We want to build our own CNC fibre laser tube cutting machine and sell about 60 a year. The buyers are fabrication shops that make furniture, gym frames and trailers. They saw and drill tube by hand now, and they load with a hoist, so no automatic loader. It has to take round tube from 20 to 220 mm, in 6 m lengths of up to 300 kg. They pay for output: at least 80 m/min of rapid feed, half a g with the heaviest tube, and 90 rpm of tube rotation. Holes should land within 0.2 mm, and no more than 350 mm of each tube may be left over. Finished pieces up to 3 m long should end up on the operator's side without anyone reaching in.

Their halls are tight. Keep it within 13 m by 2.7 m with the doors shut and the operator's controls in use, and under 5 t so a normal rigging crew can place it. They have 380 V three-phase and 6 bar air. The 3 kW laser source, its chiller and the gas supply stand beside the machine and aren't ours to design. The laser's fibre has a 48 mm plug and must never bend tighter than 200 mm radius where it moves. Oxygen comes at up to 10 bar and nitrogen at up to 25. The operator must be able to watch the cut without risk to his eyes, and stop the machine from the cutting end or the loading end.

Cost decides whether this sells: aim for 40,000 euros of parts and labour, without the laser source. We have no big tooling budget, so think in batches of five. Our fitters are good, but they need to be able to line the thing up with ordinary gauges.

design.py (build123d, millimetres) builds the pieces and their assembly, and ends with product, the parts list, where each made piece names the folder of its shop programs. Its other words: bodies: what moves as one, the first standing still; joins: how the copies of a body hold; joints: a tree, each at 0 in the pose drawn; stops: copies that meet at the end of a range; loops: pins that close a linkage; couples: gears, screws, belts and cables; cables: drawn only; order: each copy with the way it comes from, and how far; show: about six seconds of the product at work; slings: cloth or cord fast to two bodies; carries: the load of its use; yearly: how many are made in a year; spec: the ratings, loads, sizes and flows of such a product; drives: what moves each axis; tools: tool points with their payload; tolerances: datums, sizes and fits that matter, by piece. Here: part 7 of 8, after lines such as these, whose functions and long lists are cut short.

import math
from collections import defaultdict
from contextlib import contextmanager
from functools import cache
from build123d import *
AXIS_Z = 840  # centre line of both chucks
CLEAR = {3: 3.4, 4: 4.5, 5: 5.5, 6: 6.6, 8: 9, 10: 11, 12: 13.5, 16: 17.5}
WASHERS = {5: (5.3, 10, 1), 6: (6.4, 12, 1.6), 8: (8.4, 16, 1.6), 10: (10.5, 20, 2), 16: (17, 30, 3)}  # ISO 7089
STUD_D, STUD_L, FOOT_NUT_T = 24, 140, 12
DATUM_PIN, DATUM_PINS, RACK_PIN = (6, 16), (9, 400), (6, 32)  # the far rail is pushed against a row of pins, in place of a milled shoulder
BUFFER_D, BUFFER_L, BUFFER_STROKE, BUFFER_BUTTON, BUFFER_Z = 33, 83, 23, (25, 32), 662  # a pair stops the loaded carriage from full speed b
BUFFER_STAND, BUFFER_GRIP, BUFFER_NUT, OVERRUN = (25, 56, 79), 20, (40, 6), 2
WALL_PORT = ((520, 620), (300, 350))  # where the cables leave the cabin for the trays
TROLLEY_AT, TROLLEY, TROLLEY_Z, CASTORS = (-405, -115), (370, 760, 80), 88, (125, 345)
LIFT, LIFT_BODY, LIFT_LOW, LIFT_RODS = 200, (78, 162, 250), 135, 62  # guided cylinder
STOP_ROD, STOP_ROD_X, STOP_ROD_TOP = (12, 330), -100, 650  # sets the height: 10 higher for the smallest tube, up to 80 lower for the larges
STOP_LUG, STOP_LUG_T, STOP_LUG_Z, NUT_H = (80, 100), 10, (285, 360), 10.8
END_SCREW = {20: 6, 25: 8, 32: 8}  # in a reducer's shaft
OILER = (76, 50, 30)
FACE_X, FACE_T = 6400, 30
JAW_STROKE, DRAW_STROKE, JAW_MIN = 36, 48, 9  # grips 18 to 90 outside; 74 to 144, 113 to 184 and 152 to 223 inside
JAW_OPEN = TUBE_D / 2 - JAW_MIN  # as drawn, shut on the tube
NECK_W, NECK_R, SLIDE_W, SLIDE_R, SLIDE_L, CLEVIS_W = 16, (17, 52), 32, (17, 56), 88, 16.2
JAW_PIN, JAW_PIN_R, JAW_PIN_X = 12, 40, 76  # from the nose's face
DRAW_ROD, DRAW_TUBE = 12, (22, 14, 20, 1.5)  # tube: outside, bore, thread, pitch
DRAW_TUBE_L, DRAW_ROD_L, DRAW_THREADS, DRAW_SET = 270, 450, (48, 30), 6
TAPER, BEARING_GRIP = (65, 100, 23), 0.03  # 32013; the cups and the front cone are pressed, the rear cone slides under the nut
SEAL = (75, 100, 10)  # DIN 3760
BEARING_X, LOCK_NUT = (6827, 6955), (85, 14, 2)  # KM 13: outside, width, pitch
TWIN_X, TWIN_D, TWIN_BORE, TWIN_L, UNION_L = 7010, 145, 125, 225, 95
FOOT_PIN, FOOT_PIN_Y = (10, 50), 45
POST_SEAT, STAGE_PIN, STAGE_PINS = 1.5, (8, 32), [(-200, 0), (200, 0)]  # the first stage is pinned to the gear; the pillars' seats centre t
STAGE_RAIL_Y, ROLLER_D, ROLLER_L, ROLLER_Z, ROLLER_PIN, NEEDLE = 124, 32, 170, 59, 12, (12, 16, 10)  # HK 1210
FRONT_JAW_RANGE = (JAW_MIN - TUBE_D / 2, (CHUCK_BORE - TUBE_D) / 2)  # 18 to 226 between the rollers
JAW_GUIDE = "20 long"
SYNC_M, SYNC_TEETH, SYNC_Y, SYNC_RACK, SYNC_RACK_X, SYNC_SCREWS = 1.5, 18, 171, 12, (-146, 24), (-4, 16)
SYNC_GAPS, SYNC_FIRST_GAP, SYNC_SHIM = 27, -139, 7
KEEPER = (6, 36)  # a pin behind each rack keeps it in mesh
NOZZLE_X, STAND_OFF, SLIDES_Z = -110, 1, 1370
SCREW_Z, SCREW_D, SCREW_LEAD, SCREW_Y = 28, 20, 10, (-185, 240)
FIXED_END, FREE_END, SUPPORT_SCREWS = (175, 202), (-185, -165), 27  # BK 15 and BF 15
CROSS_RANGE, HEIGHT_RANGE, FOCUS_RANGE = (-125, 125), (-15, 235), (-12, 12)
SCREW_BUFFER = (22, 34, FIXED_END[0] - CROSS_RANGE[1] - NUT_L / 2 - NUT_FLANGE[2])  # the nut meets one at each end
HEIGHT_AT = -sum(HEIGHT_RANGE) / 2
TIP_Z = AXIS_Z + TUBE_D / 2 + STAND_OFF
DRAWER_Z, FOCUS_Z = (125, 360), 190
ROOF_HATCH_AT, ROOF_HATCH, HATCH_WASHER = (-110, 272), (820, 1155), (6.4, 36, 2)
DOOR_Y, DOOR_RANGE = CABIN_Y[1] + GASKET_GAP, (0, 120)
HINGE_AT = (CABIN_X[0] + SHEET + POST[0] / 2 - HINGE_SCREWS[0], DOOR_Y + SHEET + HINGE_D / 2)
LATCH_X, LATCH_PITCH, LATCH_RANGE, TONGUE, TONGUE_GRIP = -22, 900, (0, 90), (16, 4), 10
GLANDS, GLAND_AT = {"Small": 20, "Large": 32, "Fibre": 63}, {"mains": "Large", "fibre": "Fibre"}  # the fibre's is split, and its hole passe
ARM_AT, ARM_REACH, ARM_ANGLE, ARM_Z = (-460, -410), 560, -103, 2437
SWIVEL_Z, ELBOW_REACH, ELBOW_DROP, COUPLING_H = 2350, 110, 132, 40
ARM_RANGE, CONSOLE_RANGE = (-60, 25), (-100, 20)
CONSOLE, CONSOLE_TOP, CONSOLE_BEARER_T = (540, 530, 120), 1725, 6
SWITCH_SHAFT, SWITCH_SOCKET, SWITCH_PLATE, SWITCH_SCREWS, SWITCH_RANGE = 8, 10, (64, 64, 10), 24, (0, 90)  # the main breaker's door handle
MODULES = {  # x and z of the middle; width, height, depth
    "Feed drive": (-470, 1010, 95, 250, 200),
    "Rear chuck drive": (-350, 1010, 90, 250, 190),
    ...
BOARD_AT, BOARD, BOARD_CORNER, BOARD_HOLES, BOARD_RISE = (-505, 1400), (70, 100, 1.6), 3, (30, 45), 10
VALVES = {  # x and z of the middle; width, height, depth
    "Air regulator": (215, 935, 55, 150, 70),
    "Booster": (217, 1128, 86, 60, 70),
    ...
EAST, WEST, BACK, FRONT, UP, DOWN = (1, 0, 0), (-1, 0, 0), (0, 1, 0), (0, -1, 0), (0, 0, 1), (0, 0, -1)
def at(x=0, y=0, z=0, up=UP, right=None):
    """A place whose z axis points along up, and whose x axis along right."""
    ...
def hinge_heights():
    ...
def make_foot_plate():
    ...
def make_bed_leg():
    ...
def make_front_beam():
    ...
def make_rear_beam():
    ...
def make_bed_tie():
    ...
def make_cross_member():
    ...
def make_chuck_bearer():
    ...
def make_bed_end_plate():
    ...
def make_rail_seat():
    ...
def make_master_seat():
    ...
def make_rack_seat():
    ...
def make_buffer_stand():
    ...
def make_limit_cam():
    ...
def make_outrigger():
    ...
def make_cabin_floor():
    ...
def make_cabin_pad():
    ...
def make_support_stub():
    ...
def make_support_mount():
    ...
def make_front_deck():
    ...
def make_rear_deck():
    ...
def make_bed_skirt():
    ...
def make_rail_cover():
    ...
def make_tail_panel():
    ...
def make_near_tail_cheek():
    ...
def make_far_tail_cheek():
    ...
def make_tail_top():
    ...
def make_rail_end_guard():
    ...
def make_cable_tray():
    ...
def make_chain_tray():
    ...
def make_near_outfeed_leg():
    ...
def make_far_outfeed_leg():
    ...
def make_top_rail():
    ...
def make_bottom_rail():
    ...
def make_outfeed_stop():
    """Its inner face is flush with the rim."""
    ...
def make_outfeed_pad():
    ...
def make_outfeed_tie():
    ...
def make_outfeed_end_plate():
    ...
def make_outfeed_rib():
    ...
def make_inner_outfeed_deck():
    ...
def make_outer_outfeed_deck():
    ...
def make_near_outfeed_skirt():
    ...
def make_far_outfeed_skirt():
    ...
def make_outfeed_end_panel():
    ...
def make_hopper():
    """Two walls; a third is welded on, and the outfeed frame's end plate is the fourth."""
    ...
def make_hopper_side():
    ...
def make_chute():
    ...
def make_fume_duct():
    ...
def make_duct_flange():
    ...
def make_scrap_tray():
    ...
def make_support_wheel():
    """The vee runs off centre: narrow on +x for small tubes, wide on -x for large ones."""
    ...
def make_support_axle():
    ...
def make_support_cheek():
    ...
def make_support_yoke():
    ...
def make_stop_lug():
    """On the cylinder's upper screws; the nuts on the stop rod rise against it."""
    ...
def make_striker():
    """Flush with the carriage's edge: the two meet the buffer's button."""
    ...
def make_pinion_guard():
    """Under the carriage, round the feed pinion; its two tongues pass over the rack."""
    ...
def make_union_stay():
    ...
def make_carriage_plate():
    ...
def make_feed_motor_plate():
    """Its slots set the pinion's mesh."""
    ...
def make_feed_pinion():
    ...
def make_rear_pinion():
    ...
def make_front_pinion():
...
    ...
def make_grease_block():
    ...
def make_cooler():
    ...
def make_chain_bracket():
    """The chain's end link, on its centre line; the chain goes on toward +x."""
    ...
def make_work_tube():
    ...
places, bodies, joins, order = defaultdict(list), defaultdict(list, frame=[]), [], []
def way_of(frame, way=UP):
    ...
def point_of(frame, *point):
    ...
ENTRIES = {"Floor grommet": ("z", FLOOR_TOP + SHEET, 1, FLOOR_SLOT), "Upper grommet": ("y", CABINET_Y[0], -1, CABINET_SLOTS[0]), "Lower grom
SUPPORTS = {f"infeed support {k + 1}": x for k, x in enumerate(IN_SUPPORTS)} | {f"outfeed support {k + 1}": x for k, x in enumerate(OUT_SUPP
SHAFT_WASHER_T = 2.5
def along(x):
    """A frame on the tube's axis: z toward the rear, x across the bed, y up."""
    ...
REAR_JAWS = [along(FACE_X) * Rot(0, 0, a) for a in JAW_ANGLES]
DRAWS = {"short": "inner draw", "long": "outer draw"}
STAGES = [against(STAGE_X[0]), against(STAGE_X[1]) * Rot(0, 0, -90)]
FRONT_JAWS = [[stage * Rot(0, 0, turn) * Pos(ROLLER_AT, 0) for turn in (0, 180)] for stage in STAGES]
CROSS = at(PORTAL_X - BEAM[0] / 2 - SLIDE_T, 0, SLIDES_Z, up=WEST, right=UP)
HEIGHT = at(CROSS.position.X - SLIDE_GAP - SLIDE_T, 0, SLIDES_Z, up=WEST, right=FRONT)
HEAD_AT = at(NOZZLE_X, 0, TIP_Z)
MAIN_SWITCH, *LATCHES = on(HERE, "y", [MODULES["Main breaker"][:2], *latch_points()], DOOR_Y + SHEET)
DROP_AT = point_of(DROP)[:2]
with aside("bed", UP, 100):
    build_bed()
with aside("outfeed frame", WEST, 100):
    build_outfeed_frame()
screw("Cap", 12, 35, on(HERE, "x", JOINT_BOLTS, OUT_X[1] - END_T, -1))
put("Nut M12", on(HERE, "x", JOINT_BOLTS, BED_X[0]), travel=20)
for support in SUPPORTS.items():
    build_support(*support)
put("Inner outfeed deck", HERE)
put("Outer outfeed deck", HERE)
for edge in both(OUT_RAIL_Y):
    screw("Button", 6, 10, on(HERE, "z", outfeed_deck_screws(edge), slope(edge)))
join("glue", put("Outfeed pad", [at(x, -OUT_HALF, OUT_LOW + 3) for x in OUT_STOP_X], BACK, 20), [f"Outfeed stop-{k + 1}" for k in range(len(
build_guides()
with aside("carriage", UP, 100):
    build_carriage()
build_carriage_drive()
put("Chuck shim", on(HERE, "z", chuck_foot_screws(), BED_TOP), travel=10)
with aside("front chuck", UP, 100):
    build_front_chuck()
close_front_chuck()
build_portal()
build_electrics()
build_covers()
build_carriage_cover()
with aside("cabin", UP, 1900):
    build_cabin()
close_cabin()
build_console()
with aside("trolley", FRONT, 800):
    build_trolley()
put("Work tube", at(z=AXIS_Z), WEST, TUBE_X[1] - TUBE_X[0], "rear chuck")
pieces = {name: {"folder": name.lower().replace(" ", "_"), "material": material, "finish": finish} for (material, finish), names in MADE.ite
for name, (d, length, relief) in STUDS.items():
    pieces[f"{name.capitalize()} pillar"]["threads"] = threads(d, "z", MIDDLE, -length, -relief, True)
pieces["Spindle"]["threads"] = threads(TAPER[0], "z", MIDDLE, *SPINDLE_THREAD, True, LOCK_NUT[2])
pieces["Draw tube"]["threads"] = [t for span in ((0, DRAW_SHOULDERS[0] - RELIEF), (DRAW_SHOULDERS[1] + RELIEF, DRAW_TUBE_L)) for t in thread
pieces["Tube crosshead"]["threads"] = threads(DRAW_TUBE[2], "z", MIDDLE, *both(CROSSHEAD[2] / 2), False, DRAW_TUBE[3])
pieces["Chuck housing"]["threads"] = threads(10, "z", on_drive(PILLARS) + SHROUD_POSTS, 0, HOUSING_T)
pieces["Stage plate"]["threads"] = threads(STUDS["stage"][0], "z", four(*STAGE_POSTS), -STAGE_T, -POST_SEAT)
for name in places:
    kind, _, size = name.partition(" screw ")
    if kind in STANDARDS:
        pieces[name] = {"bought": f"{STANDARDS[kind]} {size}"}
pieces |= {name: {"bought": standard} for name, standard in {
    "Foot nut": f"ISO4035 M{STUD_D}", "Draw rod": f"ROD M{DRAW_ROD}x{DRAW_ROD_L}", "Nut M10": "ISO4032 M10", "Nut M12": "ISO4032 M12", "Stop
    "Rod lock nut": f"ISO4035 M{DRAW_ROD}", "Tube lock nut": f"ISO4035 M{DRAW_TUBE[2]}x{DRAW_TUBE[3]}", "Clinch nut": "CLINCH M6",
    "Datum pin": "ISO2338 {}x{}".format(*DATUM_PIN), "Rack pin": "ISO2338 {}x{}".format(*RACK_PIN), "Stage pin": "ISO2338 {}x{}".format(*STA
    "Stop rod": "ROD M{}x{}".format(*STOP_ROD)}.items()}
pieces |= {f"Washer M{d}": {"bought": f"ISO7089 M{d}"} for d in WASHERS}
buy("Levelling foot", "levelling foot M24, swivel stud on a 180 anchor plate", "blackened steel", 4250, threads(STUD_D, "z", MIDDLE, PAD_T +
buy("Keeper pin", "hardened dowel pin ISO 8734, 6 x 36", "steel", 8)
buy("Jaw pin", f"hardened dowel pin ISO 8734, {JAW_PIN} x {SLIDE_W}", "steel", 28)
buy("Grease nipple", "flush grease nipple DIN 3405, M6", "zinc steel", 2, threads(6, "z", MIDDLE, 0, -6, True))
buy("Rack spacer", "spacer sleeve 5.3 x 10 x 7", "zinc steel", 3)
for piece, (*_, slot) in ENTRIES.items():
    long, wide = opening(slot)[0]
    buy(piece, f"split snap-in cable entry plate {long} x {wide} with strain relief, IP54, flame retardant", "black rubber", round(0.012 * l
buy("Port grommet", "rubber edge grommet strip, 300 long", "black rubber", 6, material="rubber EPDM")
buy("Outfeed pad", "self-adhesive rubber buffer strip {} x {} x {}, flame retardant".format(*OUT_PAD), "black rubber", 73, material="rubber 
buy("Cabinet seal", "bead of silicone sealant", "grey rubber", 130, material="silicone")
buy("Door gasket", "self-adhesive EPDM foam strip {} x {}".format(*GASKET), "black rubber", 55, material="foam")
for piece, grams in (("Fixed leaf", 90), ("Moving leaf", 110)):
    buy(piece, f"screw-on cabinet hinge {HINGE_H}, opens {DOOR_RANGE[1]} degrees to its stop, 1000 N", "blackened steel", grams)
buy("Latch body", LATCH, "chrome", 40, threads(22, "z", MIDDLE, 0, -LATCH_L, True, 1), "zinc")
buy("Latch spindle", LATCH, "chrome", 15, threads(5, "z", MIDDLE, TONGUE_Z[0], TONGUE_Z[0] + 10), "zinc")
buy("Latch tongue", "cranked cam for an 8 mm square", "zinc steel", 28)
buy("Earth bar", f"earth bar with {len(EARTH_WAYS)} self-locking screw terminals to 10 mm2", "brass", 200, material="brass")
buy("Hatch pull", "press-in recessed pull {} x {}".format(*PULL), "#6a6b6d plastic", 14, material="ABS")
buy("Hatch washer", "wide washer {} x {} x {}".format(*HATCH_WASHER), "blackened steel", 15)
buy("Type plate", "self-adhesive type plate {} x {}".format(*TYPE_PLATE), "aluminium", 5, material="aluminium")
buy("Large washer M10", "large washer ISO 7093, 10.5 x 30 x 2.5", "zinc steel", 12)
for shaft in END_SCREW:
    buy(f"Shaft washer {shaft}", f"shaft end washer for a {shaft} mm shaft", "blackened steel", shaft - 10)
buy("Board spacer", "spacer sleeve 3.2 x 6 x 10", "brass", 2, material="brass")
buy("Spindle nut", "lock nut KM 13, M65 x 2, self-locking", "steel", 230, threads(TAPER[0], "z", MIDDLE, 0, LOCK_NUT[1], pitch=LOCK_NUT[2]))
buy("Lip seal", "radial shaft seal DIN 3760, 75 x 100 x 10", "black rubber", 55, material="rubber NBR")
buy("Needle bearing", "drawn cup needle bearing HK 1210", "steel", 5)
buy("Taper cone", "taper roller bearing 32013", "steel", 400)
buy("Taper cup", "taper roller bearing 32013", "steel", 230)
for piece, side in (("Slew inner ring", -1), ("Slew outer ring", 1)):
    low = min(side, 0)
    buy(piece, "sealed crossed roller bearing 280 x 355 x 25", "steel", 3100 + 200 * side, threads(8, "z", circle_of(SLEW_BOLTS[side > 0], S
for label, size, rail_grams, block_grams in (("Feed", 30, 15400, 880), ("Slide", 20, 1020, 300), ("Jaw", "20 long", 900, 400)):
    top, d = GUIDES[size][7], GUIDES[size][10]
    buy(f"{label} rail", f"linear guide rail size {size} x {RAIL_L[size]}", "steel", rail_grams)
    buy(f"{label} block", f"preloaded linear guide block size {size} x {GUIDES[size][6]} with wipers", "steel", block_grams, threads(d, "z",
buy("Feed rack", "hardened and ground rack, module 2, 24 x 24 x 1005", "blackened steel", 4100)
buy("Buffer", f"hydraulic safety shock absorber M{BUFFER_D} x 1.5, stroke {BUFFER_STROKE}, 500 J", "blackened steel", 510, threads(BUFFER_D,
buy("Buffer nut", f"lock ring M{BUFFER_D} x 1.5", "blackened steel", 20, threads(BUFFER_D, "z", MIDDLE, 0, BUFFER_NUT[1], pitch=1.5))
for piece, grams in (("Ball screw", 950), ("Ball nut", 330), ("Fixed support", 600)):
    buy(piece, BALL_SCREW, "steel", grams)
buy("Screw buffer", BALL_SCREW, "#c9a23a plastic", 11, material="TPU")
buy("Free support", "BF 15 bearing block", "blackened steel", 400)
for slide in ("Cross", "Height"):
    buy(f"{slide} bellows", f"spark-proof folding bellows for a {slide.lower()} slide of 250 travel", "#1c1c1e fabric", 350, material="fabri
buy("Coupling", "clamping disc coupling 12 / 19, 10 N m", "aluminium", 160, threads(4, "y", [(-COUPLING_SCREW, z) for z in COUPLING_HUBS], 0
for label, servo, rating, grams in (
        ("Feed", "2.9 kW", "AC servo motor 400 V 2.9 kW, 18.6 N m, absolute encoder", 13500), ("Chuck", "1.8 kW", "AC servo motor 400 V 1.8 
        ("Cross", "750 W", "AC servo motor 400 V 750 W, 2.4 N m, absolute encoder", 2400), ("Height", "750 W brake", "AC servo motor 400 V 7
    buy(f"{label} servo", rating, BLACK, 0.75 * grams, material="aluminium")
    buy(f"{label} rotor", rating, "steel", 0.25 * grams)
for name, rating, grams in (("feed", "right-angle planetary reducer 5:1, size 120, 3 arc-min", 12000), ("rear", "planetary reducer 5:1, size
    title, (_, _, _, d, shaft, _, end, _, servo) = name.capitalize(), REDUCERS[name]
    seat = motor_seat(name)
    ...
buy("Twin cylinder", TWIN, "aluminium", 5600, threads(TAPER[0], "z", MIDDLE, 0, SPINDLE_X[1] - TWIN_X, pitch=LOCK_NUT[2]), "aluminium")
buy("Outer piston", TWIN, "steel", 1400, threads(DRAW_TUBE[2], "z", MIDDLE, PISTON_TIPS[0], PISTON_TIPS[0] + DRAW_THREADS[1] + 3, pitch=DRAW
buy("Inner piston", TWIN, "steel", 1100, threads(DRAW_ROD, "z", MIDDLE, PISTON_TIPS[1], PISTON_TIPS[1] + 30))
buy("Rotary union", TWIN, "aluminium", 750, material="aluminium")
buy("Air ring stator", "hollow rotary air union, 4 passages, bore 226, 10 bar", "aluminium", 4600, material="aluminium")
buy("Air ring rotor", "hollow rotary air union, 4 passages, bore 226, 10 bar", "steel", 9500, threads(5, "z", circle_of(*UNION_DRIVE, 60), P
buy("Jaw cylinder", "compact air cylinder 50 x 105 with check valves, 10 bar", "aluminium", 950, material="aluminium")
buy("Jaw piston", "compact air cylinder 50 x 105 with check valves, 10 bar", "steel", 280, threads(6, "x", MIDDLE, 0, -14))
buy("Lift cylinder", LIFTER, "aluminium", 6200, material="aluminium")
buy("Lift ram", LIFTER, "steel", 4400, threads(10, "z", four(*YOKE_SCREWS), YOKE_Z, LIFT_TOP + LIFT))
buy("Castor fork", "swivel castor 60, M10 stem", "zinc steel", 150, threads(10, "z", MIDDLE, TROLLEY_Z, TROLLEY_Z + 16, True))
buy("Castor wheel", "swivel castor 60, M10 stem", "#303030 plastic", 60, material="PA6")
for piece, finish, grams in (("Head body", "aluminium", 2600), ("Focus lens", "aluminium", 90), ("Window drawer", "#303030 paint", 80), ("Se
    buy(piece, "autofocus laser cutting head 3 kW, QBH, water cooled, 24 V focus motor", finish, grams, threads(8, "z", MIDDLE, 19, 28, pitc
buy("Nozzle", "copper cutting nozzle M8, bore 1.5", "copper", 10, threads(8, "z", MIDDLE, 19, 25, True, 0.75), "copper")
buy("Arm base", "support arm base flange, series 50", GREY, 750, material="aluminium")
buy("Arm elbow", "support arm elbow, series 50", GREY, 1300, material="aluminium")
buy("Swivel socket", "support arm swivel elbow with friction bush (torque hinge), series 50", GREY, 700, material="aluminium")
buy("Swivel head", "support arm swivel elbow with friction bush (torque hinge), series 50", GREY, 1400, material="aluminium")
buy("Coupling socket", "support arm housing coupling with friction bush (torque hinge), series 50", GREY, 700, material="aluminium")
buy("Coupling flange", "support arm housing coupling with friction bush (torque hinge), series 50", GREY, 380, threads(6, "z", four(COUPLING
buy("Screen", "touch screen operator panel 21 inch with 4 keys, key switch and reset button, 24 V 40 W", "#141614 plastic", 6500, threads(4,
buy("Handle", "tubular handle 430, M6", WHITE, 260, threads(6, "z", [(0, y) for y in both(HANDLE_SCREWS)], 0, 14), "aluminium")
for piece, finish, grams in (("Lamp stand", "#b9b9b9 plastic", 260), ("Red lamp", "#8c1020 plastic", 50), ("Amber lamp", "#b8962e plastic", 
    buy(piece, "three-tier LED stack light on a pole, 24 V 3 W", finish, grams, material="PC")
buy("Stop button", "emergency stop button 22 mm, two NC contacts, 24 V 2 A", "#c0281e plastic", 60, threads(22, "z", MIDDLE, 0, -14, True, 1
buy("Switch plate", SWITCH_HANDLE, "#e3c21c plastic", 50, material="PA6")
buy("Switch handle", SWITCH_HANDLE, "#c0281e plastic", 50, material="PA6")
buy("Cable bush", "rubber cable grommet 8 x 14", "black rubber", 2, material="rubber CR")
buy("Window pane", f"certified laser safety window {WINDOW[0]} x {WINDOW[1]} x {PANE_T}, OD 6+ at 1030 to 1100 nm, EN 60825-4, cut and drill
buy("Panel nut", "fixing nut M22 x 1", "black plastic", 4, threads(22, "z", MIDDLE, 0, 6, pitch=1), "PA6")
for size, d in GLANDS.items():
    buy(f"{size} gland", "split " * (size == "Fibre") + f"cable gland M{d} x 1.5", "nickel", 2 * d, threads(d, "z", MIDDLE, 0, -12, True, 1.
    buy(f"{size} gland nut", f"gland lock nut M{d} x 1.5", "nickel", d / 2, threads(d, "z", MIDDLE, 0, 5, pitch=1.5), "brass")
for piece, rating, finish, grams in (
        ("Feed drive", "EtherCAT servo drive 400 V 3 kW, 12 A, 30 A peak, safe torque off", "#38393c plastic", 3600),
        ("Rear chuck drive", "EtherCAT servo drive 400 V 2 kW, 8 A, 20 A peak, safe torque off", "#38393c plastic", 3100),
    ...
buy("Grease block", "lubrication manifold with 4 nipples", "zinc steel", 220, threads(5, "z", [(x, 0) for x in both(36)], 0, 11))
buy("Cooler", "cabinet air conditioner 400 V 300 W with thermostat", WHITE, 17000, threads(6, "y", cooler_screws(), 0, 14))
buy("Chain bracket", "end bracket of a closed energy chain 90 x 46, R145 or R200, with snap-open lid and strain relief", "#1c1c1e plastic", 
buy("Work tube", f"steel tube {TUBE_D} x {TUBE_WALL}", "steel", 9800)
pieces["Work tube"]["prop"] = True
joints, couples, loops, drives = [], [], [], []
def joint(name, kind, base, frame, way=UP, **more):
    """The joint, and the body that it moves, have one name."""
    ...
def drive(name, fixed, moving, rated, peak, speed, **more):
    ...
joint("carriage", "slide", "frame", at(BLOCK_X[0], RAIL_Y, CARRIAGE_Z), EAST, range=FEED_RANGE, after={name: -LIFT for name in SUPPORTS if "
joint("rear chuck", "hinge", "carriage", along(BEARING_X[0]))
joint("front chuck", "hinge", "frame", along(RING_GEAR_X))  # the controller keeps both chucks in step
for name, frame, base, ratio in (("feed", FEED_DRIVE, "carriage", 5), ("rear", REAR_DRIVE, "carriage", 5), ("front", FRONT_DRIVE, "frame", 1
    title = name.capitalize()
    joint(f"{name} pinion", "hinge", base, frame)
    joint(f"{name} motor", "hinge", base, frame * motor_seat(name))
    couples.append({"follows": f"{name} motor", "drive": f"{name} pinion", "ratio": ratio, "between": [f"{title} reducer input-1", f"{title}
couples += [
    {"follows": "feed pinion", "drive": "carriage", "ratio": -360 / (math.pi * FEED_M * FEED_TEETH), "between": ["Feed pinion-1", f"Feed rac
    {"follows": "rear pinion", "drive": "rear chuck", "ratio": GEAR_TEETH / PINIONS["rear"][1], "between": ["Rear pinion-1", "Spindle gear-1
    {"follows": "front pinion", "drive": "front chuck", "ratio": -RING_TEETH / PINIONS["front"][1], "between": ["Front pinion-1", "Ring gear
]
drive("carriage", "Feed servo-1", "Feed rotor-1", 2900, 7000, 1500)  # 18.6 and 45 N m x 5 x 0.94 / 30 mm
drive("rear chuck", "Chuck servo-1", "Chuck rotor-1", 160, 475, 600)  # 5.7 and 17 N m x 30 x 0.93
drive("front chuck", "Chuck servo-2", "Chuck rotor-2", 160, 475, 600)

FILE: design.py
for k, (name, frame, base, reach) in enumerate((("cross", CROSS, "frame", CROSS_RANGE), ("height", HEIGHT, "cross", HEIGHT_RANGE)), 1):
    joint(name, "slide", base, frame * Pos(0, 0, SCREW_Z), BACK, range=reach)
    joint(f"{name} screw", "hinge", base, frame * Pos(0, 0, SCREW_Z), BACK)
    couples.append({"follows": f"{name} screw", "drive": name, "ratio": -360 / SCREW_LEAD, "between": [f"Ball screw-{k}", f"Ball nut-{k}"], "unit": True})
    drive(name, f"{name.capitalize()} servo-1", f"{name.capitalize()} rotor-1", 1350, 4050, 500, brake=name == "height")  # 2.4 and 7.2 N m x 2 pi x 0.9 / 10 mm
joint("focus", "slide", "height", HEAD_AT * Pos(0, 0, FOCUS_Z), range=FOCUS_RANGE)
drive("focus", "Head body-1", "Focus lens-1", 30, 60, 100)

for k, (name, x) in enumerate(SUPPORTS.items(), 1):
    joint(name, "slide", "frame", at(x, 0, LIFT_TOP), range=(-LIFT, 0))  # up to the stop, as it is set for this tube
    drive(name, f"Lift cylinder-{k}", f"Lift ram-{k}", 1800, 2400, 150, brake=True)  # at 6 and 8 bar
shut = JAW_OPEN * DRAW_STROKE / JAW_STROKE
for name, piston in zip(DRAWS.values(), ("Inner piston-1", "Outer piston-1")):
    joint(name, "slide", "rear chuck", along(TWIN_X), range=(shut - DRAW_STROKE, shut))
    drive(name, "Twin cylinder-1", piston, 6900, 9200, 80)  # at 6 and 8 bar
for k, jaw in enumerate(REAR_JAWS):
    name = f"rear jaw {k + 1}"
    joint(name, "slide", "rear chuck", jaw * Pos(sum(SLIDE_R) / 2 + JAW_OPEN, 0, FACE_T / 2), EAST, range=(-JAW_OPEN, JAW_STROKE - JAW_OPEN))
    loops.append({"between": [list(DRAWS.values())[k % 2], name], "type": "slot", "at": point_of(jaw, JAW_PIN_R + JAW_OPEN, 0, JAW_PIN_X), "axis": way_of(jaw, BACK), "along": way_of(jaw, (SLANT.X, 0, SLANT.Y))})
for k, stage in enumerate(STAGES):
    first, second, pinion_name = 2 * k + 1, 2 * k + 2, f"sync pinion {k + 1}"
    for number, jaw in zip((first, second), FRONT_JAWS[k]):
        joint(f"front jaw {number}", "slide", "front chuck", jaw, EAST, range=FRONT_JAW_RANGE)
        joint(f"roller {number}", "hinge", f"front jaw {number}", jaw * Pos(0, 0, ROLLER_Z), BACK)
    joint(pinion_name, "hinge", "front chuck", stage * Pos(0, SYNC_Y))
    per_degree = math.pi * SYNC_M * SYNC_TEETH / 360
    couples.append({"follows": pinion_name, "drive": f"front jaw {first}", "ratio": 1 / per_degree, "between": [f"Sync pinion-{k + 1}", f"Sync rack-{first}"]})
    couples.append({"follows": f"front jaw {second}", "drive": pinion_name, "ratio": per_degree, "between": [f"Sync rack-{second}", f"Sync pinion-{k + 1}"]})
    drive(f"front jaw {first}", f"Jaw cylinder-{k + 1}", f"Jaw piston-{k + 1}", 1750, 1750, 100)  # pulling, at the booster's 10 bar; half the heaviest tube weighs 1470 N
joint("console arm", "hinge", "frame", at(*ARM_AT, SWIVEL_Z), range=ARM_RANGE, holds_by=["Swivel socket-1", "Swivel head-1"])
joint("console", "hinge", "console arm", at(*DROP_AT, CONSOLE_TOP + COUPLING_H), range=CONSOLE_RANGE, holds_by=["Coupling socket-1", "Coupling flange-1"])
joint("cabinet door", "hinge", "frame", at(*HINGE_AT, hinge_heights()[1]), range=DOOR_RANGE, holds_by="hand", after={f"latch {k}": LATCH_RANGE[1] for k in (1, 2)})
for k, place in enumerate(LATCHES, 1):
    joint(f"latch {k}", "hinge", "cabinet door", place, range=LATCH_RANGE, holds_by=[f"Latch body-{k}", f"Latch spindle-{k}"])
joint("main switch", "hinge", "cabinet door", MAIN_SWITCH, range=SWITCH_RANGE, holds_by=["Switch plate-1", "Switch handle-1"])
joint("trolley", "slide", "frame", at(*TROLLEY_AT), FRONT, range=(0, 800), loose=True)
stops = [{"joint": "console arm", "at": end, "between": ["Swivel head-1", "Swivel socket-1"]} for end in ARM_RANGE]
stops += [{"joint": name, "at": end, "between": [f"Ball nut-{k}", f"Screw buffer-{2 * k - side}"]} for k, (name, ends) in enumerate((("cross", CROSS_RANGE), ("height", HEIGHT_RANGE)), 1) for side, end in enumerate(ends)]
stops += [{"joint": "console", "at": end, "between": ["Coupling flange-1", "Coupling socket-1"]} for end in CONSOLE_RANGE]
stops += [{"joint": name, "at": 0, "between": [f"Stop nut-{4 * k - 3}", f"Stop lug-{k}"]} for k, name in enumerate(SUPPORTS, 1)]
stops += [{"joint": "main switch", "at": end, "between": ["Switch handle-1", "Switch plate-1"]} for end in SWITCH_RANGE]
stops += [{"joint": f"latch {k}", "at": end, "between": [f"Latch tongue-{k}", f"Latch body-{k}"]} for k in (1, 2) for end in LATCH_RANGE]
stops += [{"joint": "cabinet door", "at": end, "between": pair} for end, pair in zip(DOOR_RANGE, (["Door gasket-1", "Far wall-1"], ["Cabinet door-1", "Fixed leaf-2"]))]


def turn_both(degrees):
    return {"rear chuck": degrees, "front chuck": degrees}


def lower(*numbers):
    return {f"infeed support {k}": -LIFT for k in numbers}


show = [
    {"move": {"height": 120, **lower(4)}, "seconds": 0.6},
    {"move": {"carriage": -1100, **lower(3)}, "seconds": 1},
    {"move": {"height": 0, "focus": -6}, "seconds": 0.5},
    {"move": turn_both(360), "seconds": 1.2, "steady": True},
    {"move": {"height": 200, "cross": 110, **lower(2)}, "seconds": 0.6},
    {"move": {"carriage": -3300}, "seconds": 1.4},
    {"move": {"height": 0, "cross": 0}, "seconds": 0.6},
    {"move": {**turn_both(720), "carriage": -3360}, "seconds": 1.2, "steady": True},
]


if __name__ == "__main__":
    assembly = Compound(children=[
        *[place * make_bed_tie() for place in places["Bed tie"]],  # Bed tie
        *[place * make_bed_leg() for place in places["Bed leg"]],  # Bed leg
        *[place * make_front_beam() for place in places["Front beam"]],  # Front beam
        *[place * make_rear_beam() for place in places["Rear beam"]],  # Rear beam
        *[place * make_foot_plate() for place in places["Foot plate"]],  # Foot plate
        *[place * make_cross_member() for place in places["Cross member"]],  # Cross member
        *[place * make_chuck_bearer() for place in places["Chuck bearer"]],  # Chuck bearer
        *[place * make_bed_end_plate() for place in places["Bed end plate"]],  # Bed end plate
        *[place * make_rail_seat() for place in places["Rail seat"]],  # Rail seat
        *[place * make_master_seat() for place in places["Master seat"]],  # Master seat
        *[place * make_rack_seat() for place in places["Rack seat"]],  # Rack seat
        *[place * make_outrigger() for place in places["Outrigger"]],  # Outrigger
        places["Cabin floor"][0] * make_cabin_floor(),  # Cabin floor-1
        places["Cabin pad"][0] * make_cabin_pad(),  # Cabin pad-1
        *[place * make_support_stub() for place in places["Support stub"]],  # Support stub
        *[place * make_support_mount() for place in places["Support mount"]],  # Support mount
        *[place * make_nut(STUD_D, 36, FOOT_NUT_T) for place in places["Foot nut"]],  # Foot nut
        *[place * make_levelling_foot() for place in places["Levelling foot"]],  # Levelling foot
        *[place * make_bottom_rail() for place in places["Bottom rail"]],  # Bottom rail
        *[place * make_outfeed_tie() for place in places["Outfeed tie"]],  # Outfeed tie
        *[place * make_near_outfeed_leg() for place in places["Near outfeed leg"]],  # Near outfeed leg
        *[place * make_far_outfeed_leg() for place in places["Far outfeed leg"]],  # Far outfeed leg
        *[place * make_outfeed_rib() for place in places["Outfeed rib"]],  # Outfeed rib
        *[place * make_top_rail() for place in places["Top rail"]],  # Top rail
        *[place * make_outfeed_stop() for place in places["Outfeed stop"]],  # Outfeed stop
        *[place * make_outfeed_end_plate() for place in places["Outfeed end plate"]],  # Outfeed end plate
        places["Hopper"][0] * make_hopper(),  # Hopper-1
        places["Hopper side"][0] * make_hopper_side(),  # Hopper side-1
        places["Chute"][0] * make_chute(),  # Chute-1
        places["Outfeed end panel"][0] * make_outfeed_end_panel(),  # Outfeed end panel-1
        places["Near outfeed skirt"][0] * make_near_outfeed_skirt(),  # Near outfeed skirt-1
        places["Far outfeed skirt"][0] * make_far_outfeed_skirt(),  # Far outfeed skirt-1
        *[place * make_nut(12, 18, 10.8) for place in places["Nut M12"]],  # Nut M12
        *[place * make_lift_cylinder() for place in places["Lift cylinder"]],  # Lift cylinder
        *[place * make_lift_ram() for place in places["Lift ram"]],  # Lift ram
        *[place * make_support_yoke() for place in places["Support yoke"]],  # Support yoke
        *[place * make_stop_lug() for place in places["Stop lug"]],  # Stop lug
        *[place * make_rod(*STOP_ROD) for place in places["Stop rod"]],  # Stop rod
        *[place * make_nut(STOP_ROD[0], 18, NUT_H) for place in places["Stop nut"]],  # Stop nut
        *[place * make_support_cheek() for place in places["Support cheek"]],  # Support cheek
        *[place * make_support_wheel() for place in places["Support wheel"]],  # Support wheel
        *[place * make_support_axle() for place in places["Support axle"]],  # Support axle
        *[place * make_ring(10.5, 30, 2.5) for place in places["Large washer M10"]],  # Large washer M10
        places["Inner outfeed deck"][0] * make_inner_outfeed_deck(),  # Inner outfeed deck-1
        places["Outer outfeed deck"][0] * make_outer_outfeed_deck(),  # Outer outfeed deck-1
        *[place * make_outfeed_pad() for place in places["Outfeed pad"]],  # Outfeed pad
        places["Front deck"][0] * make_front_deck(),  # Front deck-1
        places["Rear deck"][0] * make_rear_deck(),  # Rear deck-1
        *[place * make_clinch_nut() for place in places["Clinch nut"]],  # Clinch nut
        *[place * make_rail(30) for place in places["Feed rail"]],  # Feed rail
        *[place * make_ring(0, *DATUM_PIN) for place in places["Datum pin"]],  # Datum pin
        *[place * make_feed_rack() for place in places["Feed rack"]],  # Feed rack
        *[place * make_ring(0, *RACK_PIN) for place in places["Rack pin"]],  # Rack pin
        *[place * make_feed_block() for place in places["Feed block"]],  # Feed block
        *[place * make_buffer_stand() for place in places["Buffer stand"]],  # Buffer stand
        *[place * make_limit_cam() for place in places["Limit cam"]],  # Limit cam
        *[place * make_buffer() for place in places["Buffer"]],  # Buffer
        *[place * make_ring(BUFFER_D, *BUFFER_NUT) for place in places["Buffer nut"]],  # Buffer nut
        places["Carriage plate"][0] * make_carriage_plate(),  # Carriage plate-1
        *[place * make_striker() for place in places["Striker"]],  # Striker
        places["Union stay"][0] * make_union_stay(),  # Union stay-1
        *[place * make_cleat() for place in places["Cleat"]],  # Cleat
        places["Barrel"][0] * make_barrel(),  # Barrel-1
        *[place * make_taper_cone() for place in places["Taper cone"]],  # Taper cone
        *[place * make_taper_cup() for place in places["Taper cup"]],  # Taper cup
        *[place * make_ring(*SEAL) for place in places["Lip seal"]],  # Lip seal
        places["Spindle"][0] * make_spindle(),  # Spindle-1
        places["Seal ring"][0] * make_seal_ring(),  # Seal ring-1
        places["Spindle nut"][0] * make_ring(TAPER[0], *LOCK_NUT[:2]),  # Spindle nut-1
        places["Gear plate"][0] * make_gear_plate(),  # Gear plate-1
        places["Barrel stand"][0] * make_barrel_stand(),  # Barrel stand-1
        places["Rear reducer"][0] * make_reducer("rear"),  # Rear reducer-1
        places["Rear reducer input"][0] * make_reducer_input("rear"),  # Rear reducer input-1
        places["Rear reducer output"][0] * make_reducer_output("rear"),  # Rear reducer output-1
        places["Rear pinion"][0] * make_rear_pinion(),  # Rear pinion-1
        places["Shaft washer 20"][0] * make_ring(CLEAR[END_SCREW[20]], 28, SHAFT_WASHER_T),  # Shaft washer 20-1
        *[place * make_servo("1.8 kW") for place in places["Chuck servo"]],  # Chuck servo
        *[place * make_rotor("1.8 kW") for place in places["Chuck rotor"]],  # Chuck rotor
        places["Spindle gear"][0] * make_spindle_gear(),  # Spindle gear-1
        places["Chuck face"][0] * make_chuck_face(),  # Chuck face-1
        *[place * make_jaw_slide() for place in places["Jaw slide"]],  # Jaw slide
        *[place * make_rear_jaw() for place in places["Rear jaw"]],  # Rear jaw
        places["Short wedge"][0] * make_short_wedge(),  # Short wedge-1
        *[place * make_ring(0, JAW_PIN, SLIDE_W) for place in places["Jaw pin"]],  # Jaw pin
        *[place * make_wedge_roller() for place in places["Wedge roller"]],  # Wedge roller
        places["Rod crosshead"][0] * make_rod_crosshead(),  # Rod crosshead-1
        *[place * make_long_wedge() for place in places["Long wedge"]],  # Long wedge
        places["Tube crosshead"][0] * make_tube_crosshead(),  # Tube crosshead-1
        places["Draw rod"][0] * make_rod(DRAW_ROD, DRAW_ROD_L),  # Draw rod-1
        places["Draw tube"][0] * make_draw_tube(),  # Draw tube-1
        places["Tube lock nut"][0] * make_nut(DRAW_TUBE[2], 30, 10),  # Tube lock nut-1
        places["Rod lock nut"][0] * make_nut(DRAW_ROD, 18, 6),  # Rod lock nut-1
        places["Chuck nose"][0] * make_chuck_nose(),  # Chuck nose-1
        *[place * make_grease_nipple() for place in places["Grease nipple"]],  # Grease nipple
        places["Twin cylinder"][0] * make_twin_cylinder(),  # Twin cylinder-1
        places["Outer piston"][0] * make_outer_piston(),  # Outer piston-1
        places["Inner piston"][0] * make_inner_piston(),  # Inner piston-1
        places["Rotary union"][0] * make_rotary_union(),  # Rotary union-1
        places["Pinion guard"][0] * make_pinion_guard(),  # Pinion guard-1
        *[place * make_limit_switch() for place in places["Limit switch"]],  # Limit switch
        places["Chain arm"][0] * make_chain_arm(),  # Chain arm-1
        places["Jaw valve"][0] * make_lugged_block(76, 50, 60, 46),  # Jaw valve-1
        places["Oil distributor"][0] * make_lugged_block(*OILER, 46),  # Oil distributor-1
        places["Feed motor plate"][0] * make_feed_motor_plate(),  # Feed motor plate-1
        places["Feed reducer"][0] * make_reducer("feed"),  # Feed reducer-1
        places["Feed reducer input"][0] * make_reducer_input("feed"),  # Feed reducer input-1
        places["Feed reducer output"][0] * make_reducer_output("feed"),  # Feed reducer output-1
        places["Feed pinion"][0] * make_feed_pinion(),  # Feed pinion-1
        places["Shaft washer 32"][0] * make_ring(CLEAR[END_SCREW[32]], 40, SHAFT_WASHER_T),  # Shaft washer 32-1
        places["Feed servo"][0] * make_servo("2.9 kW"),  # Feed servo-1
        places["Feed rotor"][0] * make_rotor("2.9 kW"),  # Feed rotor-1
        places["Chuck foot"][0] * make_chuck_foot(),  # Chuck foot-1
        *[place * make_ring(0, *FOOT_PIN) for place in places["Foot pin"]],  # Foot pin
        *[place * make_chuck_shim() for place in places["Chuck shim"]],  # Chuck shim
        places["Chuck housing"][0] * make_chuck_housing(),  # Chuck housing-1
        *[place * make_gusset() for place in places["Gusset"]],  # Gusset
        places["Slew outer ring"][0] * make_slew_ring(1),  # Slew outer ring-1
        places["Slew inner ring"][0] * make_slew_ring(-1),  # Slew inner ring-1
        places["Ring gear"][0] * make_ring_gear(),  # Ring gear-1
        *[place * make_ring(0, *STAGE_PIN) for place in places["Stage pin"]],  # Stage pin
        places["Air ring stator"][0] * make_air_ring_stator(),  # Air ring stator-1
        places["Air ring rotor"][0] * make_air_ring_rotor(),  # Air ring rotor-1
        *[place * make_drive_pillar() for place in places["Drive pillar"]],  # Drive pillar
        places["Guard face"][0] * make_guard_face(),  # Guard face-1
        places["Guard band"][0] * make_guard_band(),  # Guard band-1
        places["Drive plate"][0] * make_drive_plate(),  # Drive plate-1
        places["Front reducer"][0] * make_reducer("front"),  # Front reducer-1
        places["Front reducer input"][0] * make_reducer_input("front"),  # Front reducer input-1
        places["Front reducer output"][0] * make_reducer_output("front"),  # Front reducer output-1
        places["Front pinion"][0] * make_front_pinion(),  # Front pinion-1
        places["Shaft washer 25"][0] * make_ring(CLEAR[END_SCREW[25]], 33, SHAFT_WASHER_T),  # Shaft washer 25-1
        *[place * make_stage_plate() for place in places["Stage plate"]],  # Stage plate
        *[place * make_ring(0, *KEEPER) for place in places["Keeper pin"]],  # Keeper pin
        *[place * make_rail(JAW_GUIDE) for place in places["Jaw rail"]],  # Jaw rail
        *[place * make_block(JAW_GUIDE) for place in places["Jaw block"]],  # Jaw block
        *[place * make_sync_pinion() for place in places["Sync pinion"]],  # Sync pinion
        *[place * make_sync_stud() for place in places["Sync stud"]],  # Sync stud
        *[place * make_ring(*WASHERS[8]) for place in places["Washer M8"]],  # Washer M8
        *[place * make_driven_jaw_bar() for place in places["Driven jaw bar"]],  # Driven jaw bar
        *[place * make_roller_bracket() for place in places["Roller bracket"]],  # Roller bracket
        *[place * make_ring(5.3, 10, SYNC_SHIM) for place in places["Rack spacer"]],  # Rack spacer
        *[place * make_sync_rack() for place in places["Sync rack"]],  # Sync rack
        *[place * make_jaw_roller() for place in places["Jaw roller"]],  # Jaw roller
        *[place * make_ring(*NEEDLE) for place in places["Needle bearing"]],  # Needle bearing
        *[place * make_roller_pin() for place in places["Roller pin"]],  # Roller pin
        *[place * make_following_jaw_bar() for place in places["Following jaw bar"]],  # Following jaw bar
        *[place * make_jaw_cylinder() for place in places["Jaw cylinder"]],  # Jaw cylinder
        *[place * make_jaw_piston() for place in places["Jaw piston"]],  # Jaw piston
        *[place * make_stage_pillar() for place in places["Stage pillar"]],  # Stage pillar
        places["Dust face"][0] * make_dust_face(),  # Dust face-1
        places["Dust band"][0] * make_dust_band(),  # Dust band-1
        *[place * make_shroud_pillar() for place in places["Shroud pillar"]],  # Shroud pillar
        places["Shroud face"][0] * make_shroud_face(),  # Shroud face-1
        places["Chuck shroud"][0] * make_chuck_shroud(),  # Chuck shroud-1
        places["Tube sensor"][0] * make_lugged_block(36, 30, 28, 26),  # Tube sensor-1
        places["Column flange"][0] * make_column_flange(),  # Column flange-1
        places["Column"][0] * make_column(),  # Column-1
        places["Portal beam"][0] * make_portal_beam(),  # Portal beam-1
        *[place * make_beam_cap() for place in places["Beam cap"]],  # Beam cap
        places["Cross base"][0] * make_cross_base(),  # Cross base-1
        *[place * make_ring(*WASHERS[16]) for place in places["Washer M16"]],  # Washer M16
        *[place * make_rail_riser() for place in places["Rail riser"]],  # Rail riser
        *[place * make_rail(20) for place in places["Slide rail"]],  # Slide rail
        *[place * make_block(20) for place in places["Slide block"]],  # Slide block
        *[place * make_ball_screw() for place in places["Ball screw"]],  # Ball screw
        *[place * make_ball_nut() for place in places["Ball nut"]],  # Ball nut
        *[place * make_screw_support(FIXED_END) for place in places["Fixed support"]],  # Fixed support
        *[place * make_ring(*SCREW_BUFFER) for place in places["Screw buffer"]],  # Screw buffer
        *[place * make_nut_block() for place in places["Nut block"]],  # Nut block
        *[place * make_screw_support(FREE_END) for place in places["Free support"]],  # Free support
        *[place * make_coupling() for place in places["Coupling"]],  # Coupling
        *[place * make_slide_motor_plate() for place in places["Slide motor plate"]],  # Slide motor plate
        *[place * make_bellows_plate() for place in places["Bellows plate"]],  # Bellows plate
        places["Cross servo"][0] * make_servo("750 W"),  # Cross servo-1
        places["Cross rotor"][0] * make_rotor("750 W"),  # Cross rotor-1
        places["Cross bellows"][0] * make_bellows(0),  # Cross bellows-1
        places["Height base"][0] * make_height_base(),  # Height base-1
        places["Height servo"][0] * make_servo("750 W brake"),  # Height servo-1
        places["Height rotor"][0] * make_rotor("750 W brake"),  # Height rotor-1
        places["Height bellows"][0] * make_bellows(HEIGHT_AT),  # Height bellows-1
        places["Head plate"][0] * make_head_plate(),  # Head plate-1
        places["Head arm"][0] * make_head_arm(),  # Head arm-1
        places["Portal arm"][0] * make_portal_arm(),  # Portal arm-1
        places["Head body"][0] * make_head_body(),  # Head body-1
        places["Sensing cone"][0] * make_sensing_cone(),  # Sensing cone-1
        places["Ceramic ring"][0] * make_ceramic_ring(),  # Ceramic ring-1
        *[place * make_window_drawer() for place in places["Window drawer"]],  # Window drawer
        places["Fibre plug"][0] * make_fibre_plug(),  # Fibre plug-1
        places["Focus lens"][0] * make_focus_lens(),  # Focus lens-1
        places["Nozzle"][0] * make_nozzle(),  # Nozzle-1
        places["Gland plate"][0] * make_gland_plate(),  # Gland plate-1
        places["Cabinet wrap"][0] * make_cabinet_wrap(),  # Cabinet wrap-1
        places["Cabinet lid"][0] * make_cabinet_lid(),  # Cabinet lid-1
        *[place * make_gland(32, 18.4) for place in places["Large gland"]],  # Large gland
        *[place * make_nut(32, 36, 5) for place in places["Large gland nut"]],  # Large gland nut
        places["Fibre gland"][0] * make_gland(GLANDS["Fibre"], 12.4),  # Fibre gland-1
        places["Fibre gland nut"][0] * make_nut(GLANDS["Fibre"], 70, 5),  # Fibre gland nut-1
        places["Floor grommet"][0] * make_entry_plate(*ENTRIES["Floor grommet"]),  # Floor grommet-1
        places["Upper grommet"][0] * make_entry_plate(*ENTRIES["Upper grommet"]),  # Upper grommet-1
        places["Lower grommet"][0] * make_entry_plate(*ENTRIES["Lower grommet"]),  # Lower grommet-1
        places["Mounting panel"][0] * make_mounting_panel(),  # Mounting panel-1
        places["Earth bar"][0] * make_earth_bar(),  # Earth bar-1
        places["Feed drive"][0] * make_module(*MODULES["Feed drive"][2:]),  # Feed drive-1
        places["Rear chuck drive"][0] * make_module(*MODULES["Rear chuck drive"][2:]),  # Rear chuck drive-1
        places["Front chuck drive"][0] * make_module(*MODULES["Front chuck drive"][2:]),  # Front chuck drive-1
        places["Cross drive"][0] * make_module(*MODULES["Cross drive"][2:]),  # Cross drive-1
        places["Height drive"][0] * make_module(*MODULES["Height drive"][2:]),  # Height drive-1
        places["Main breaker"][0] * make_main_breaker(),  # Main breaker-1
        places["Mains filter"][0] * make_module(*MODULES["Mains filter"][2:]),  # Mains filter-1
        places["Contactor"][0] * make_module(*MODULES["Contactor"][2:]),  # Contactor-1
        places["Power fuses"][0] * make_module(*MODULES["Power fuses"][2:]),  # Power fuses-1
        places["Auxiliary fuses"][0] * make_module(*MODULES["Auxiliary fuses"][2:]),  # Auxiliary fuses-1
        places["Safety relay"][0] * make_module(*MODULES["Safety relay"][2:]),  # Safety relay-1
        places["Power supply"][0] * make_module(*MODULES["Power supply"][2:]),  # Power supply-1
        places["Bus terminal"][0] * make_module(*MODULES["Bus terminal"][2:]),  # Bus terminal-1
        places["Controller"][0] * make_module(*MODULES["Controller"][2:]),  # Controller-1
        places["Height controller"][0] * make_module(*MODULES["Height controller"][2:]),  # Height controller-1
        *[place * make_ring(*WASHERS[5]) for place in places["Washer M5"]],  # Washer M5
        *[place * make_ring(3.2, 6, BOARD_RISE) for place in places["Board spacer"]],  # Board spacer
        places["Interface board"][0] * make_interface_board(),  # Interface board-1
        *[place * make_ring(*WASHERS[6]) for place in places["Washer M6"]],  # Washer M6
        places["Valve panel"][0] * make_valve_panel(),  # Valve panel-1
        places["Air regulator"][0] * make_module(*VALVES["Air regulator"][2:]),  # Air regulator-1
        places["Booster"][0] * make_module(*VALVES["Booster"][2:]),  # Booster-1
        places["Dump valve"][0] * make_module(*VALVES["Dump valve"][2:]),  # Dump valve-1
        places["Nitrogen regulator"][0] * make_module(*VALVES["Nitrogen regulator"][2:]),  # Nitrogen regulator-1
        places["Nitrogen valve"][0] * make_module(*VALVES["Nitrogen valve"][2:]),  # Nitrogen valve-1
        places["Gas changeover"][0] * make_module(*VALVES["Gas changeover"][2:]),  # Gas changeover-1
        places["Valve terminal"][0] * make_module(*VALVES["Valve terminal"][2:]),  # Valve terminal-1
        places["Gas pressure sensor"][0] * make_module(*VALVES["Gas pressure sensor"][2:]),  # Gas pressure sensor-1
        places["Gas regulator"][0] * make_module(*VALVES["Gas regulator"][2:]),  # Gas regulator-1
        places["Proportional valve"][0] * make_module(*VALVES["Proportional valve"][2:]),  # Proportional valve-1
        places["Gas solenoid valve"][0] * make_module(*VALVES["Gas solenoid valve"][2:]),  # Gas solenoid valve-1
        places["Lubricator"][0] * make_module(*VALVES["Lubricator"][2:]),  # Lubricator-1
        *[place * make_rail_cover() for place in places["Rail cover"]],  # Rail cover
        *[place * make_bed_skirt() for place in places["Bed skirt"]],  # Bed skirt
        places["Cable tray"][0] * make_cable_tray(),  # Cable tray-1
        places["Chain tray"][0] * make_chain_tray(),  # Chain tray-1
        *[place * make_rail_end_guard() for place in places["Rail end guard"]],  # Rail end guard
        places["Tail panel"][0] * make_tail_panel(),  # Tail panel-1
        places["Near tail cheek"][0] * make_near_tail_cheek(),  # Near tail cheek-1
        places["Far tail cheek"][0] * make_far_tail_cheek(),  # Far tail cheek-1
        places["Tail top"][0] * make_tail_top(),  # Tail top-1
        *[place * make_stop_button() for place in places["Stop button"]],  # Stop button
        *[place * make_nut(22, 27, 6) for place in places["Panel nut"]],  # Panel nut
        *[place * make_chain_bracket() for place in places["Chain bracket"]],  # Chain bracket
        places["Carriage hood"][0] * make_carriage_hood(),  # Carriage hood-1
        places["Hood front"][0] * make_hood_front(),  # Hood front-1
        places["Hood back"][0] * make_hood_back(),  # Hood back-1
        places["End box"][0] * make_end_box(),  # End box-1
        places["Grease block"][0] * make_grease_block(),  # Grease block-1
        places["Type plate"][0] * make_type_plate(),  # Type plate-1
        places["Hood hatch"][0] * make_hood_hatch(),  # Hood hatch-1
        *[place * make_hatch_pull() for place in places["Hatch pull"]],  # Hatch pull
        places["Cabin hood"][0] * make_cabin_hood(),  # Cabin hood-1
        places["Roof bearer"][0] * make_roof_bearer(),  # Roof bearer-1
        places["Leg post"][0] * make_leg_post(),  # Leg post-1
        places["Short post"][0] * make_short_post(),  # Short post-1
        *[place * make_long_post() for place in places["Long post"]],  # Long post
        places["Hinge post"][0] * make_hinge_post(),  # Hinge post-1
        places["Outfeed wall"][0] * make_outfeed_wall(),  # Outfeed wall-1
        places["Infeed wall"][0] * make_infeed_wall(),  # Infeed wall-1
        places["Port grommet"][0] * make_grommet(WALL_PORT, 15),  # Port grommet-1
        *[place * make_cabin_foot() for place in places["Cabin foot"]],  # Cabin foot
        places["Far wall"][0] * make_far_wall(),  # Far wall-1
        places["Cable bush"][0] * make_cable_bush(),  # Cable bush-1
        places["Window frame"][0] * make_window_frame(),  # Window frame-1
        places["Window pane"][0] * make_window_pane(),  # Window pane-1
        *[place * make_ring(*WASHERS[10]) for place in places["Washer M10"]],  # Washer M10
        *[place * make_gland(20, 12.4) for place in places["Small gland"]],  # Small gland
        *[place * make_nut(20, 24, 5) for place in places["Small gland nut"]],  # Small gland nut
        places["Fume duct"][0] * make_fume_duct(),  # Fume duct-1
        places["Duct flange"][0] * make_duct_flange(),  # Duct flange-1
        places["Cabinet seal"][0] * make_cabinet_seal(),  # Cabinet seal-1
        places["Cabinet door"][0] * make_cabinet_door(),  # Cabinet door-1
        *[place * make_door_rib() for place in places["Door rib"]],  # Door rib
        places["Door gasket"][0] * make_door_gasket(),  # Door gasket-1
        *[place * make_latch_body() for place in places["Latch body"]],  # Latch body
        *[place * make_latch_spindle() for place in places["Latch spindle"]],  # Latch spindle
        *[place * make_latch_tongue() for place in places["Latch tongue"]],  # Latch tongue
        *[place * make_fixed_leaf() for place in places["Fixed leaf"]],  # Fixed leaf
        *[place * make_moving_leaf() for place in places["Moving leaf"]],  # Moving leaf
        places["Cooler"][0] * make_cooler(),  # Cooler-1
        places["Switch plate"][0] * make_switch_plate(),  # Switch plate-1

        places["Switch handle"][0] * make_switch_handle(),  # Switch handle-1
        places["Valve door"][0] * make_valve_door(),  # Valve door-1
        places["Roof hatch"][0] * make_roof_hatch(),  # Roof hatch-1
        *[place * make_ring(*HATCH_WASHER) for place in places["Hatch washer"]],  # Hatch washer
        places["Lamp stand"][0] * make_lamp_stand(),  # Lamp stand-1
        places["Red lamp"][0] * make_lamp_tier(),  # Red lamp-1
        places["Amber lamp"][0] * make_lamp_tier(),  # Amber lamp-1
        places["Green lamp"][0] * make_lamp_tier(),  # Green lamp-1
        places["Arm base"][0] * make_arm_base(),  # Arm base-1
        places["Arm post"][0] * make_arm_post(),  # Arm post-1
        places["Swivel socket"][0] * make_swivel_socket(),  # Swivel socket-1
        places["Swivel head"][0] * make_swivel_head(),  # Swivel head-1
        places["Arm boom"][0] * make_arm_boom(),  # Arm boom-1
        places["Arm elbow"][0] * make_arm_elbow(),  # Arm elbow-1
        places["Arm drop"][0] * make_arm_drop(),  # Arm drop-1
        places["Coupling socket"][0] * make_coupling_socket(),  # Coupling socket-1
        places["Coupling flange"][0] * make_coupling_flange(),  # Coupling flange-1
        places["Console case"][0] * make_console_case(),  # Console case-1
        places["Console bearer"][0] * make_console_bearer(),  # Console bearer-1
        *[place * make_door_tab() for place in places["Door tab"]],  # Door tab
        places["Screen"][0] * make_screen(),  # Screen-1
        *[place * make_handle() for place in places["Handle"]],  # Handle
        places["Console door"][0] * make_console_door(),  # Console door-1
        places["Scrap tray"][0] * make_scrap_tray(),  # Scrap tray-1
        *[place * make_castor_fork() for place in places["Castor fork"]],  # Castor fork
        *[place * make_castor_wheel() for place in places["Castor wheel"]],  # Castor wheel
        *[place * make_nut(10, 16, 8.4) for place in places["Nut M10"]],  # Nut M10
        places["Work tube"][0] * make_work_tube(),  # Work tube-1
        *[place * make_button_screw(4, 8) for place in places["Button screw M4x8"]],  # Button screw M4x8
        *[place * make_button_screw(4, 12) for place in places["Button screw M4x12"]],  # Button screw M4x12
        *[place * make_button_screw(5, 8) for place in places["Button screw M5x8"]],  # Button screw M5x8
        *[place * make_button_screw(5, 10) for place in places["Button screw M5x10"]],  # Button screw M5x10
        *[place * make_button_screw(5, 16) for place in places["Button screw M5x16"]],  # Button screw M5x16
        *[place * make_button_screw(6, 8) for place in places["Button screw M6x8"]],  # Button screw M6x8
        *[place * make_button_screw(6, 10) for place in places["Button screw M6x10"]],  # Button screw M6x10
        *[place * make_button_screw(6, 12) for place in places["Button screw M6x12"]],  # Button screw M6x12
        *[place * make_button_screw(6, 16) for place in places["Button screw M6x16"]],  # Button screw M6x16
        places["Button screw M6x20"][0] * make_button_screw(6, 20),  # Button screw M6x20-1
        *[place * make_button_screw(6, 35) for place in places["Button screw M6x35"]],  # Button screw M6x35
        *[place * make_button_screw(8, 16) for place in places["Button screw M8x16"]],  # Button screw M8x16
        *[place * make_button_screw(8, 20) for place in places["Button screw M8x20"]],  # Button screw M8x20
        *[place * make_button_screw(10, 20) for place in places["Button screw M10x20"]],  # Button screw M10x20
        *[place * make_cap_screw(3, 16) for place in places["Cap screw M3x16"]],  # Cap screw M3x16
        *[place * make_cap_screw(4, 14) for place in places["Cap screw M4x14"]],  # Cap screw M4x14
        *[place * make_cap_screw(4, 16) for place in places["Cap screw M4x16"]],  # Cap screw M4x16
        *[place * make_cap_screw(4, 20) for place in places["Cap screw M4x20"]],  # Cap screw M4x20
        *[place * make_cap_screw(5, 8) for place in places["Cap screw M5x8"]],  # Cap screw M5x8
        *[place * make_cap_screw(5, 12) for place in places["Cap screw M5x12"]],  # Cap screw M5x12
        *[place * make_cap_screw(5, 16) for place in places["Cap screw M5x16"]],  # Cap screw M5x16
        *[place * make_cap_screw(5, 18) for place in places["Cap screw M5x18"]],  # Cap screw M5x18
        *[place * make_cap_screw(5, 20) for place in places["Cap screw M5x20"]],  # Cap screw M5x20
        *[place * make_cap_screw(5, 22) for place in places["Cap screw M5x22"]],  # Cap screw M5x22
        *[place * make_cap_screw(5, 30) for place in places["Cap screw M5x30"]],  # Cap screw M5x30
        *[place * make_cap_screw(5, 35) for place in places["Cap screw M5x35"]],  # Cap screw M5x35
        *[place * make_cap_screw(5, 45) for place in places["Cap screw M5x45"]],  # Cap screw M5x45
        *[place * make_cap_screw(5, 80) for place in places["Cap screw M5x80"]],  # Cap screw M5x80
        *[place * make_cap_screw(6, 8) for place in places["Cap screw M6x8"]],  # Cap screw M6x8
        places["Cap screw M6x12"][0] * make_cap_screw(6, 12),  # Cap screw M6x12-1
        *[place * make_cap_screw(6, 16) for place in places["Cap screw M6x16"]],  # Cap screw M6x16
        *[place * make_cap_screw(6, 20) for place in places["Cap screw M6x20"]],  # Cap screw M6x20
        *[place * make_cap_screw(6, 22) for place in places["Cap screw M6x22"]],  # Cap screw M6x22
        *[place * make_cap_screw(6, 25) for place in places["Cap screw M6x25"]],  # Cap screw M6x25
        *[place * make_cap_screw(6, 35) for place in places["Cap screw M6x35"]],  # Cap screw M6x35
        *[place * make_cap_screw(6, 40) for place in places["Cap screw M6x40"]],  # Cap screw M6x40
        *[place * make_cap_screw(6, 50) for place in places["Cap screw M6x50"]],  # Cap screw M6x50
        *[place * make_cap_screw(8, 16) for place in places["Cap screw M8x16"]],  # Cap screw M8x16
        *[place * make_cap_screw(8, 22) for place in places["Cap screw M8x22"]],  # Cap screw M8x22
        *[place * make_cap_screw(8, 25) for place in places["Cap screw M8x25"]],  # Cap screw M8x25
        *[place * make_cap_screw(8, 30) for place in places["Cap screw M8x30"]],  # Cap screw M8x30
        *[place * make_cap_screw(8, 35) for place in places["Cap screw M8x35"]],  # Cap screw M8x35
        *[place * make_cap_screw(8, 40) for place in places["Cap screw M8x40"]],  # Cap screw M8x40
        *[place * make_cap_screw(8, 45) for place in places["Cap screw M8x45"]],  # Cap screw M8x45
        *[place * make_cap_screw(10, 25) for place in places["Cap screw M10x25"]],  # Cap screw M10x25
        *[place * make_cap_screw(10, 30) for place in places["Cap screw M10x30"]],  # Cap screw M10x30
        *[place * make_cap_screw(10, 35) for place in places["Cap screw M10x35"]],  # Cap screw M10x35
        *[place * make_cap_screw(10, 40) for place in places["Cap screw M10x40"]],  # Cap screw M10x40
        *[place * make_cap_screw(10, 90) for place in places["Cap screw M10x90"]],  # Cap screw M10x90
        *[place * make_cap_screw(10, 100) for place in places["Cap screw M10x100"]],  # Cap screw M10x100
        *[place * make_cap_screw(12, 35) for place in places["Cap screw M12x35"]],  # Cap screw M12x35
        *[place * make_cap_screw(12, 40) for place in places["Cap screw M12x40"]],  # Cap screw M12x40
        *[place * make_cap_screw(12, 50) for place in places["Cap screw M12x50"]],  # Cap screw M12x50
        *[place * make_cap_screw(16, 45) for place in places["Cap screw M16x45"]],  # Cap screw M16x45
        *[place * make_set_screw(5, 8) for place in places["Set screw M5x8"]],  # Set screw M5x8
        *[place * make_set_screw(6, 6) for place in places["Set screw M6x6"]],  # Set screw M6x6
        *[place * make_sunk_screw(5, 35) for place in places["Sunk screw M5x35"]],  # Sunk screw M5x35
        *[place * make_sunk_screw(6, 35) for place in places["Sunk screw M6x35"]],  # Sunk screw M6x35
        *[place * make_sunk_screw(8, 20) for place in places["Sunk screw M8x20"]],  # Sunk screw M8x20
        *[place * make_sunk_screw(8, 30) for place in places["Sunk screw M8x30"]],  # Sunk screw M8x30
        *[place * make_sunk_screw(8, 45) for place in places["Sunk screw M8x45"]],  # Sunk screw M8x45
    ])

product = {
    "name": "Two-chuck fibre laser tube cutter",
    "yearly": 60,
    "pieces": pieces,
    "bodies": bodies,
    "joins": joins,
    "joints": joints,
    "stops": stops,
    "loops": loops,
    "slings": [["Cross bellows-1", "frame", "cross"], ["Height bellows-1", "cross", "height"]],
    "couples": couples,
    "drives": drives,
    "tools": [{"on": "Nozzle-1", "at": [NOZZLE_X, 0, TIP_Z], "payload_kg": 0}, {"on": "Chuck face-1", "at": [FACE_X, 0, AXIS_Z], "payload_kg": 300}],
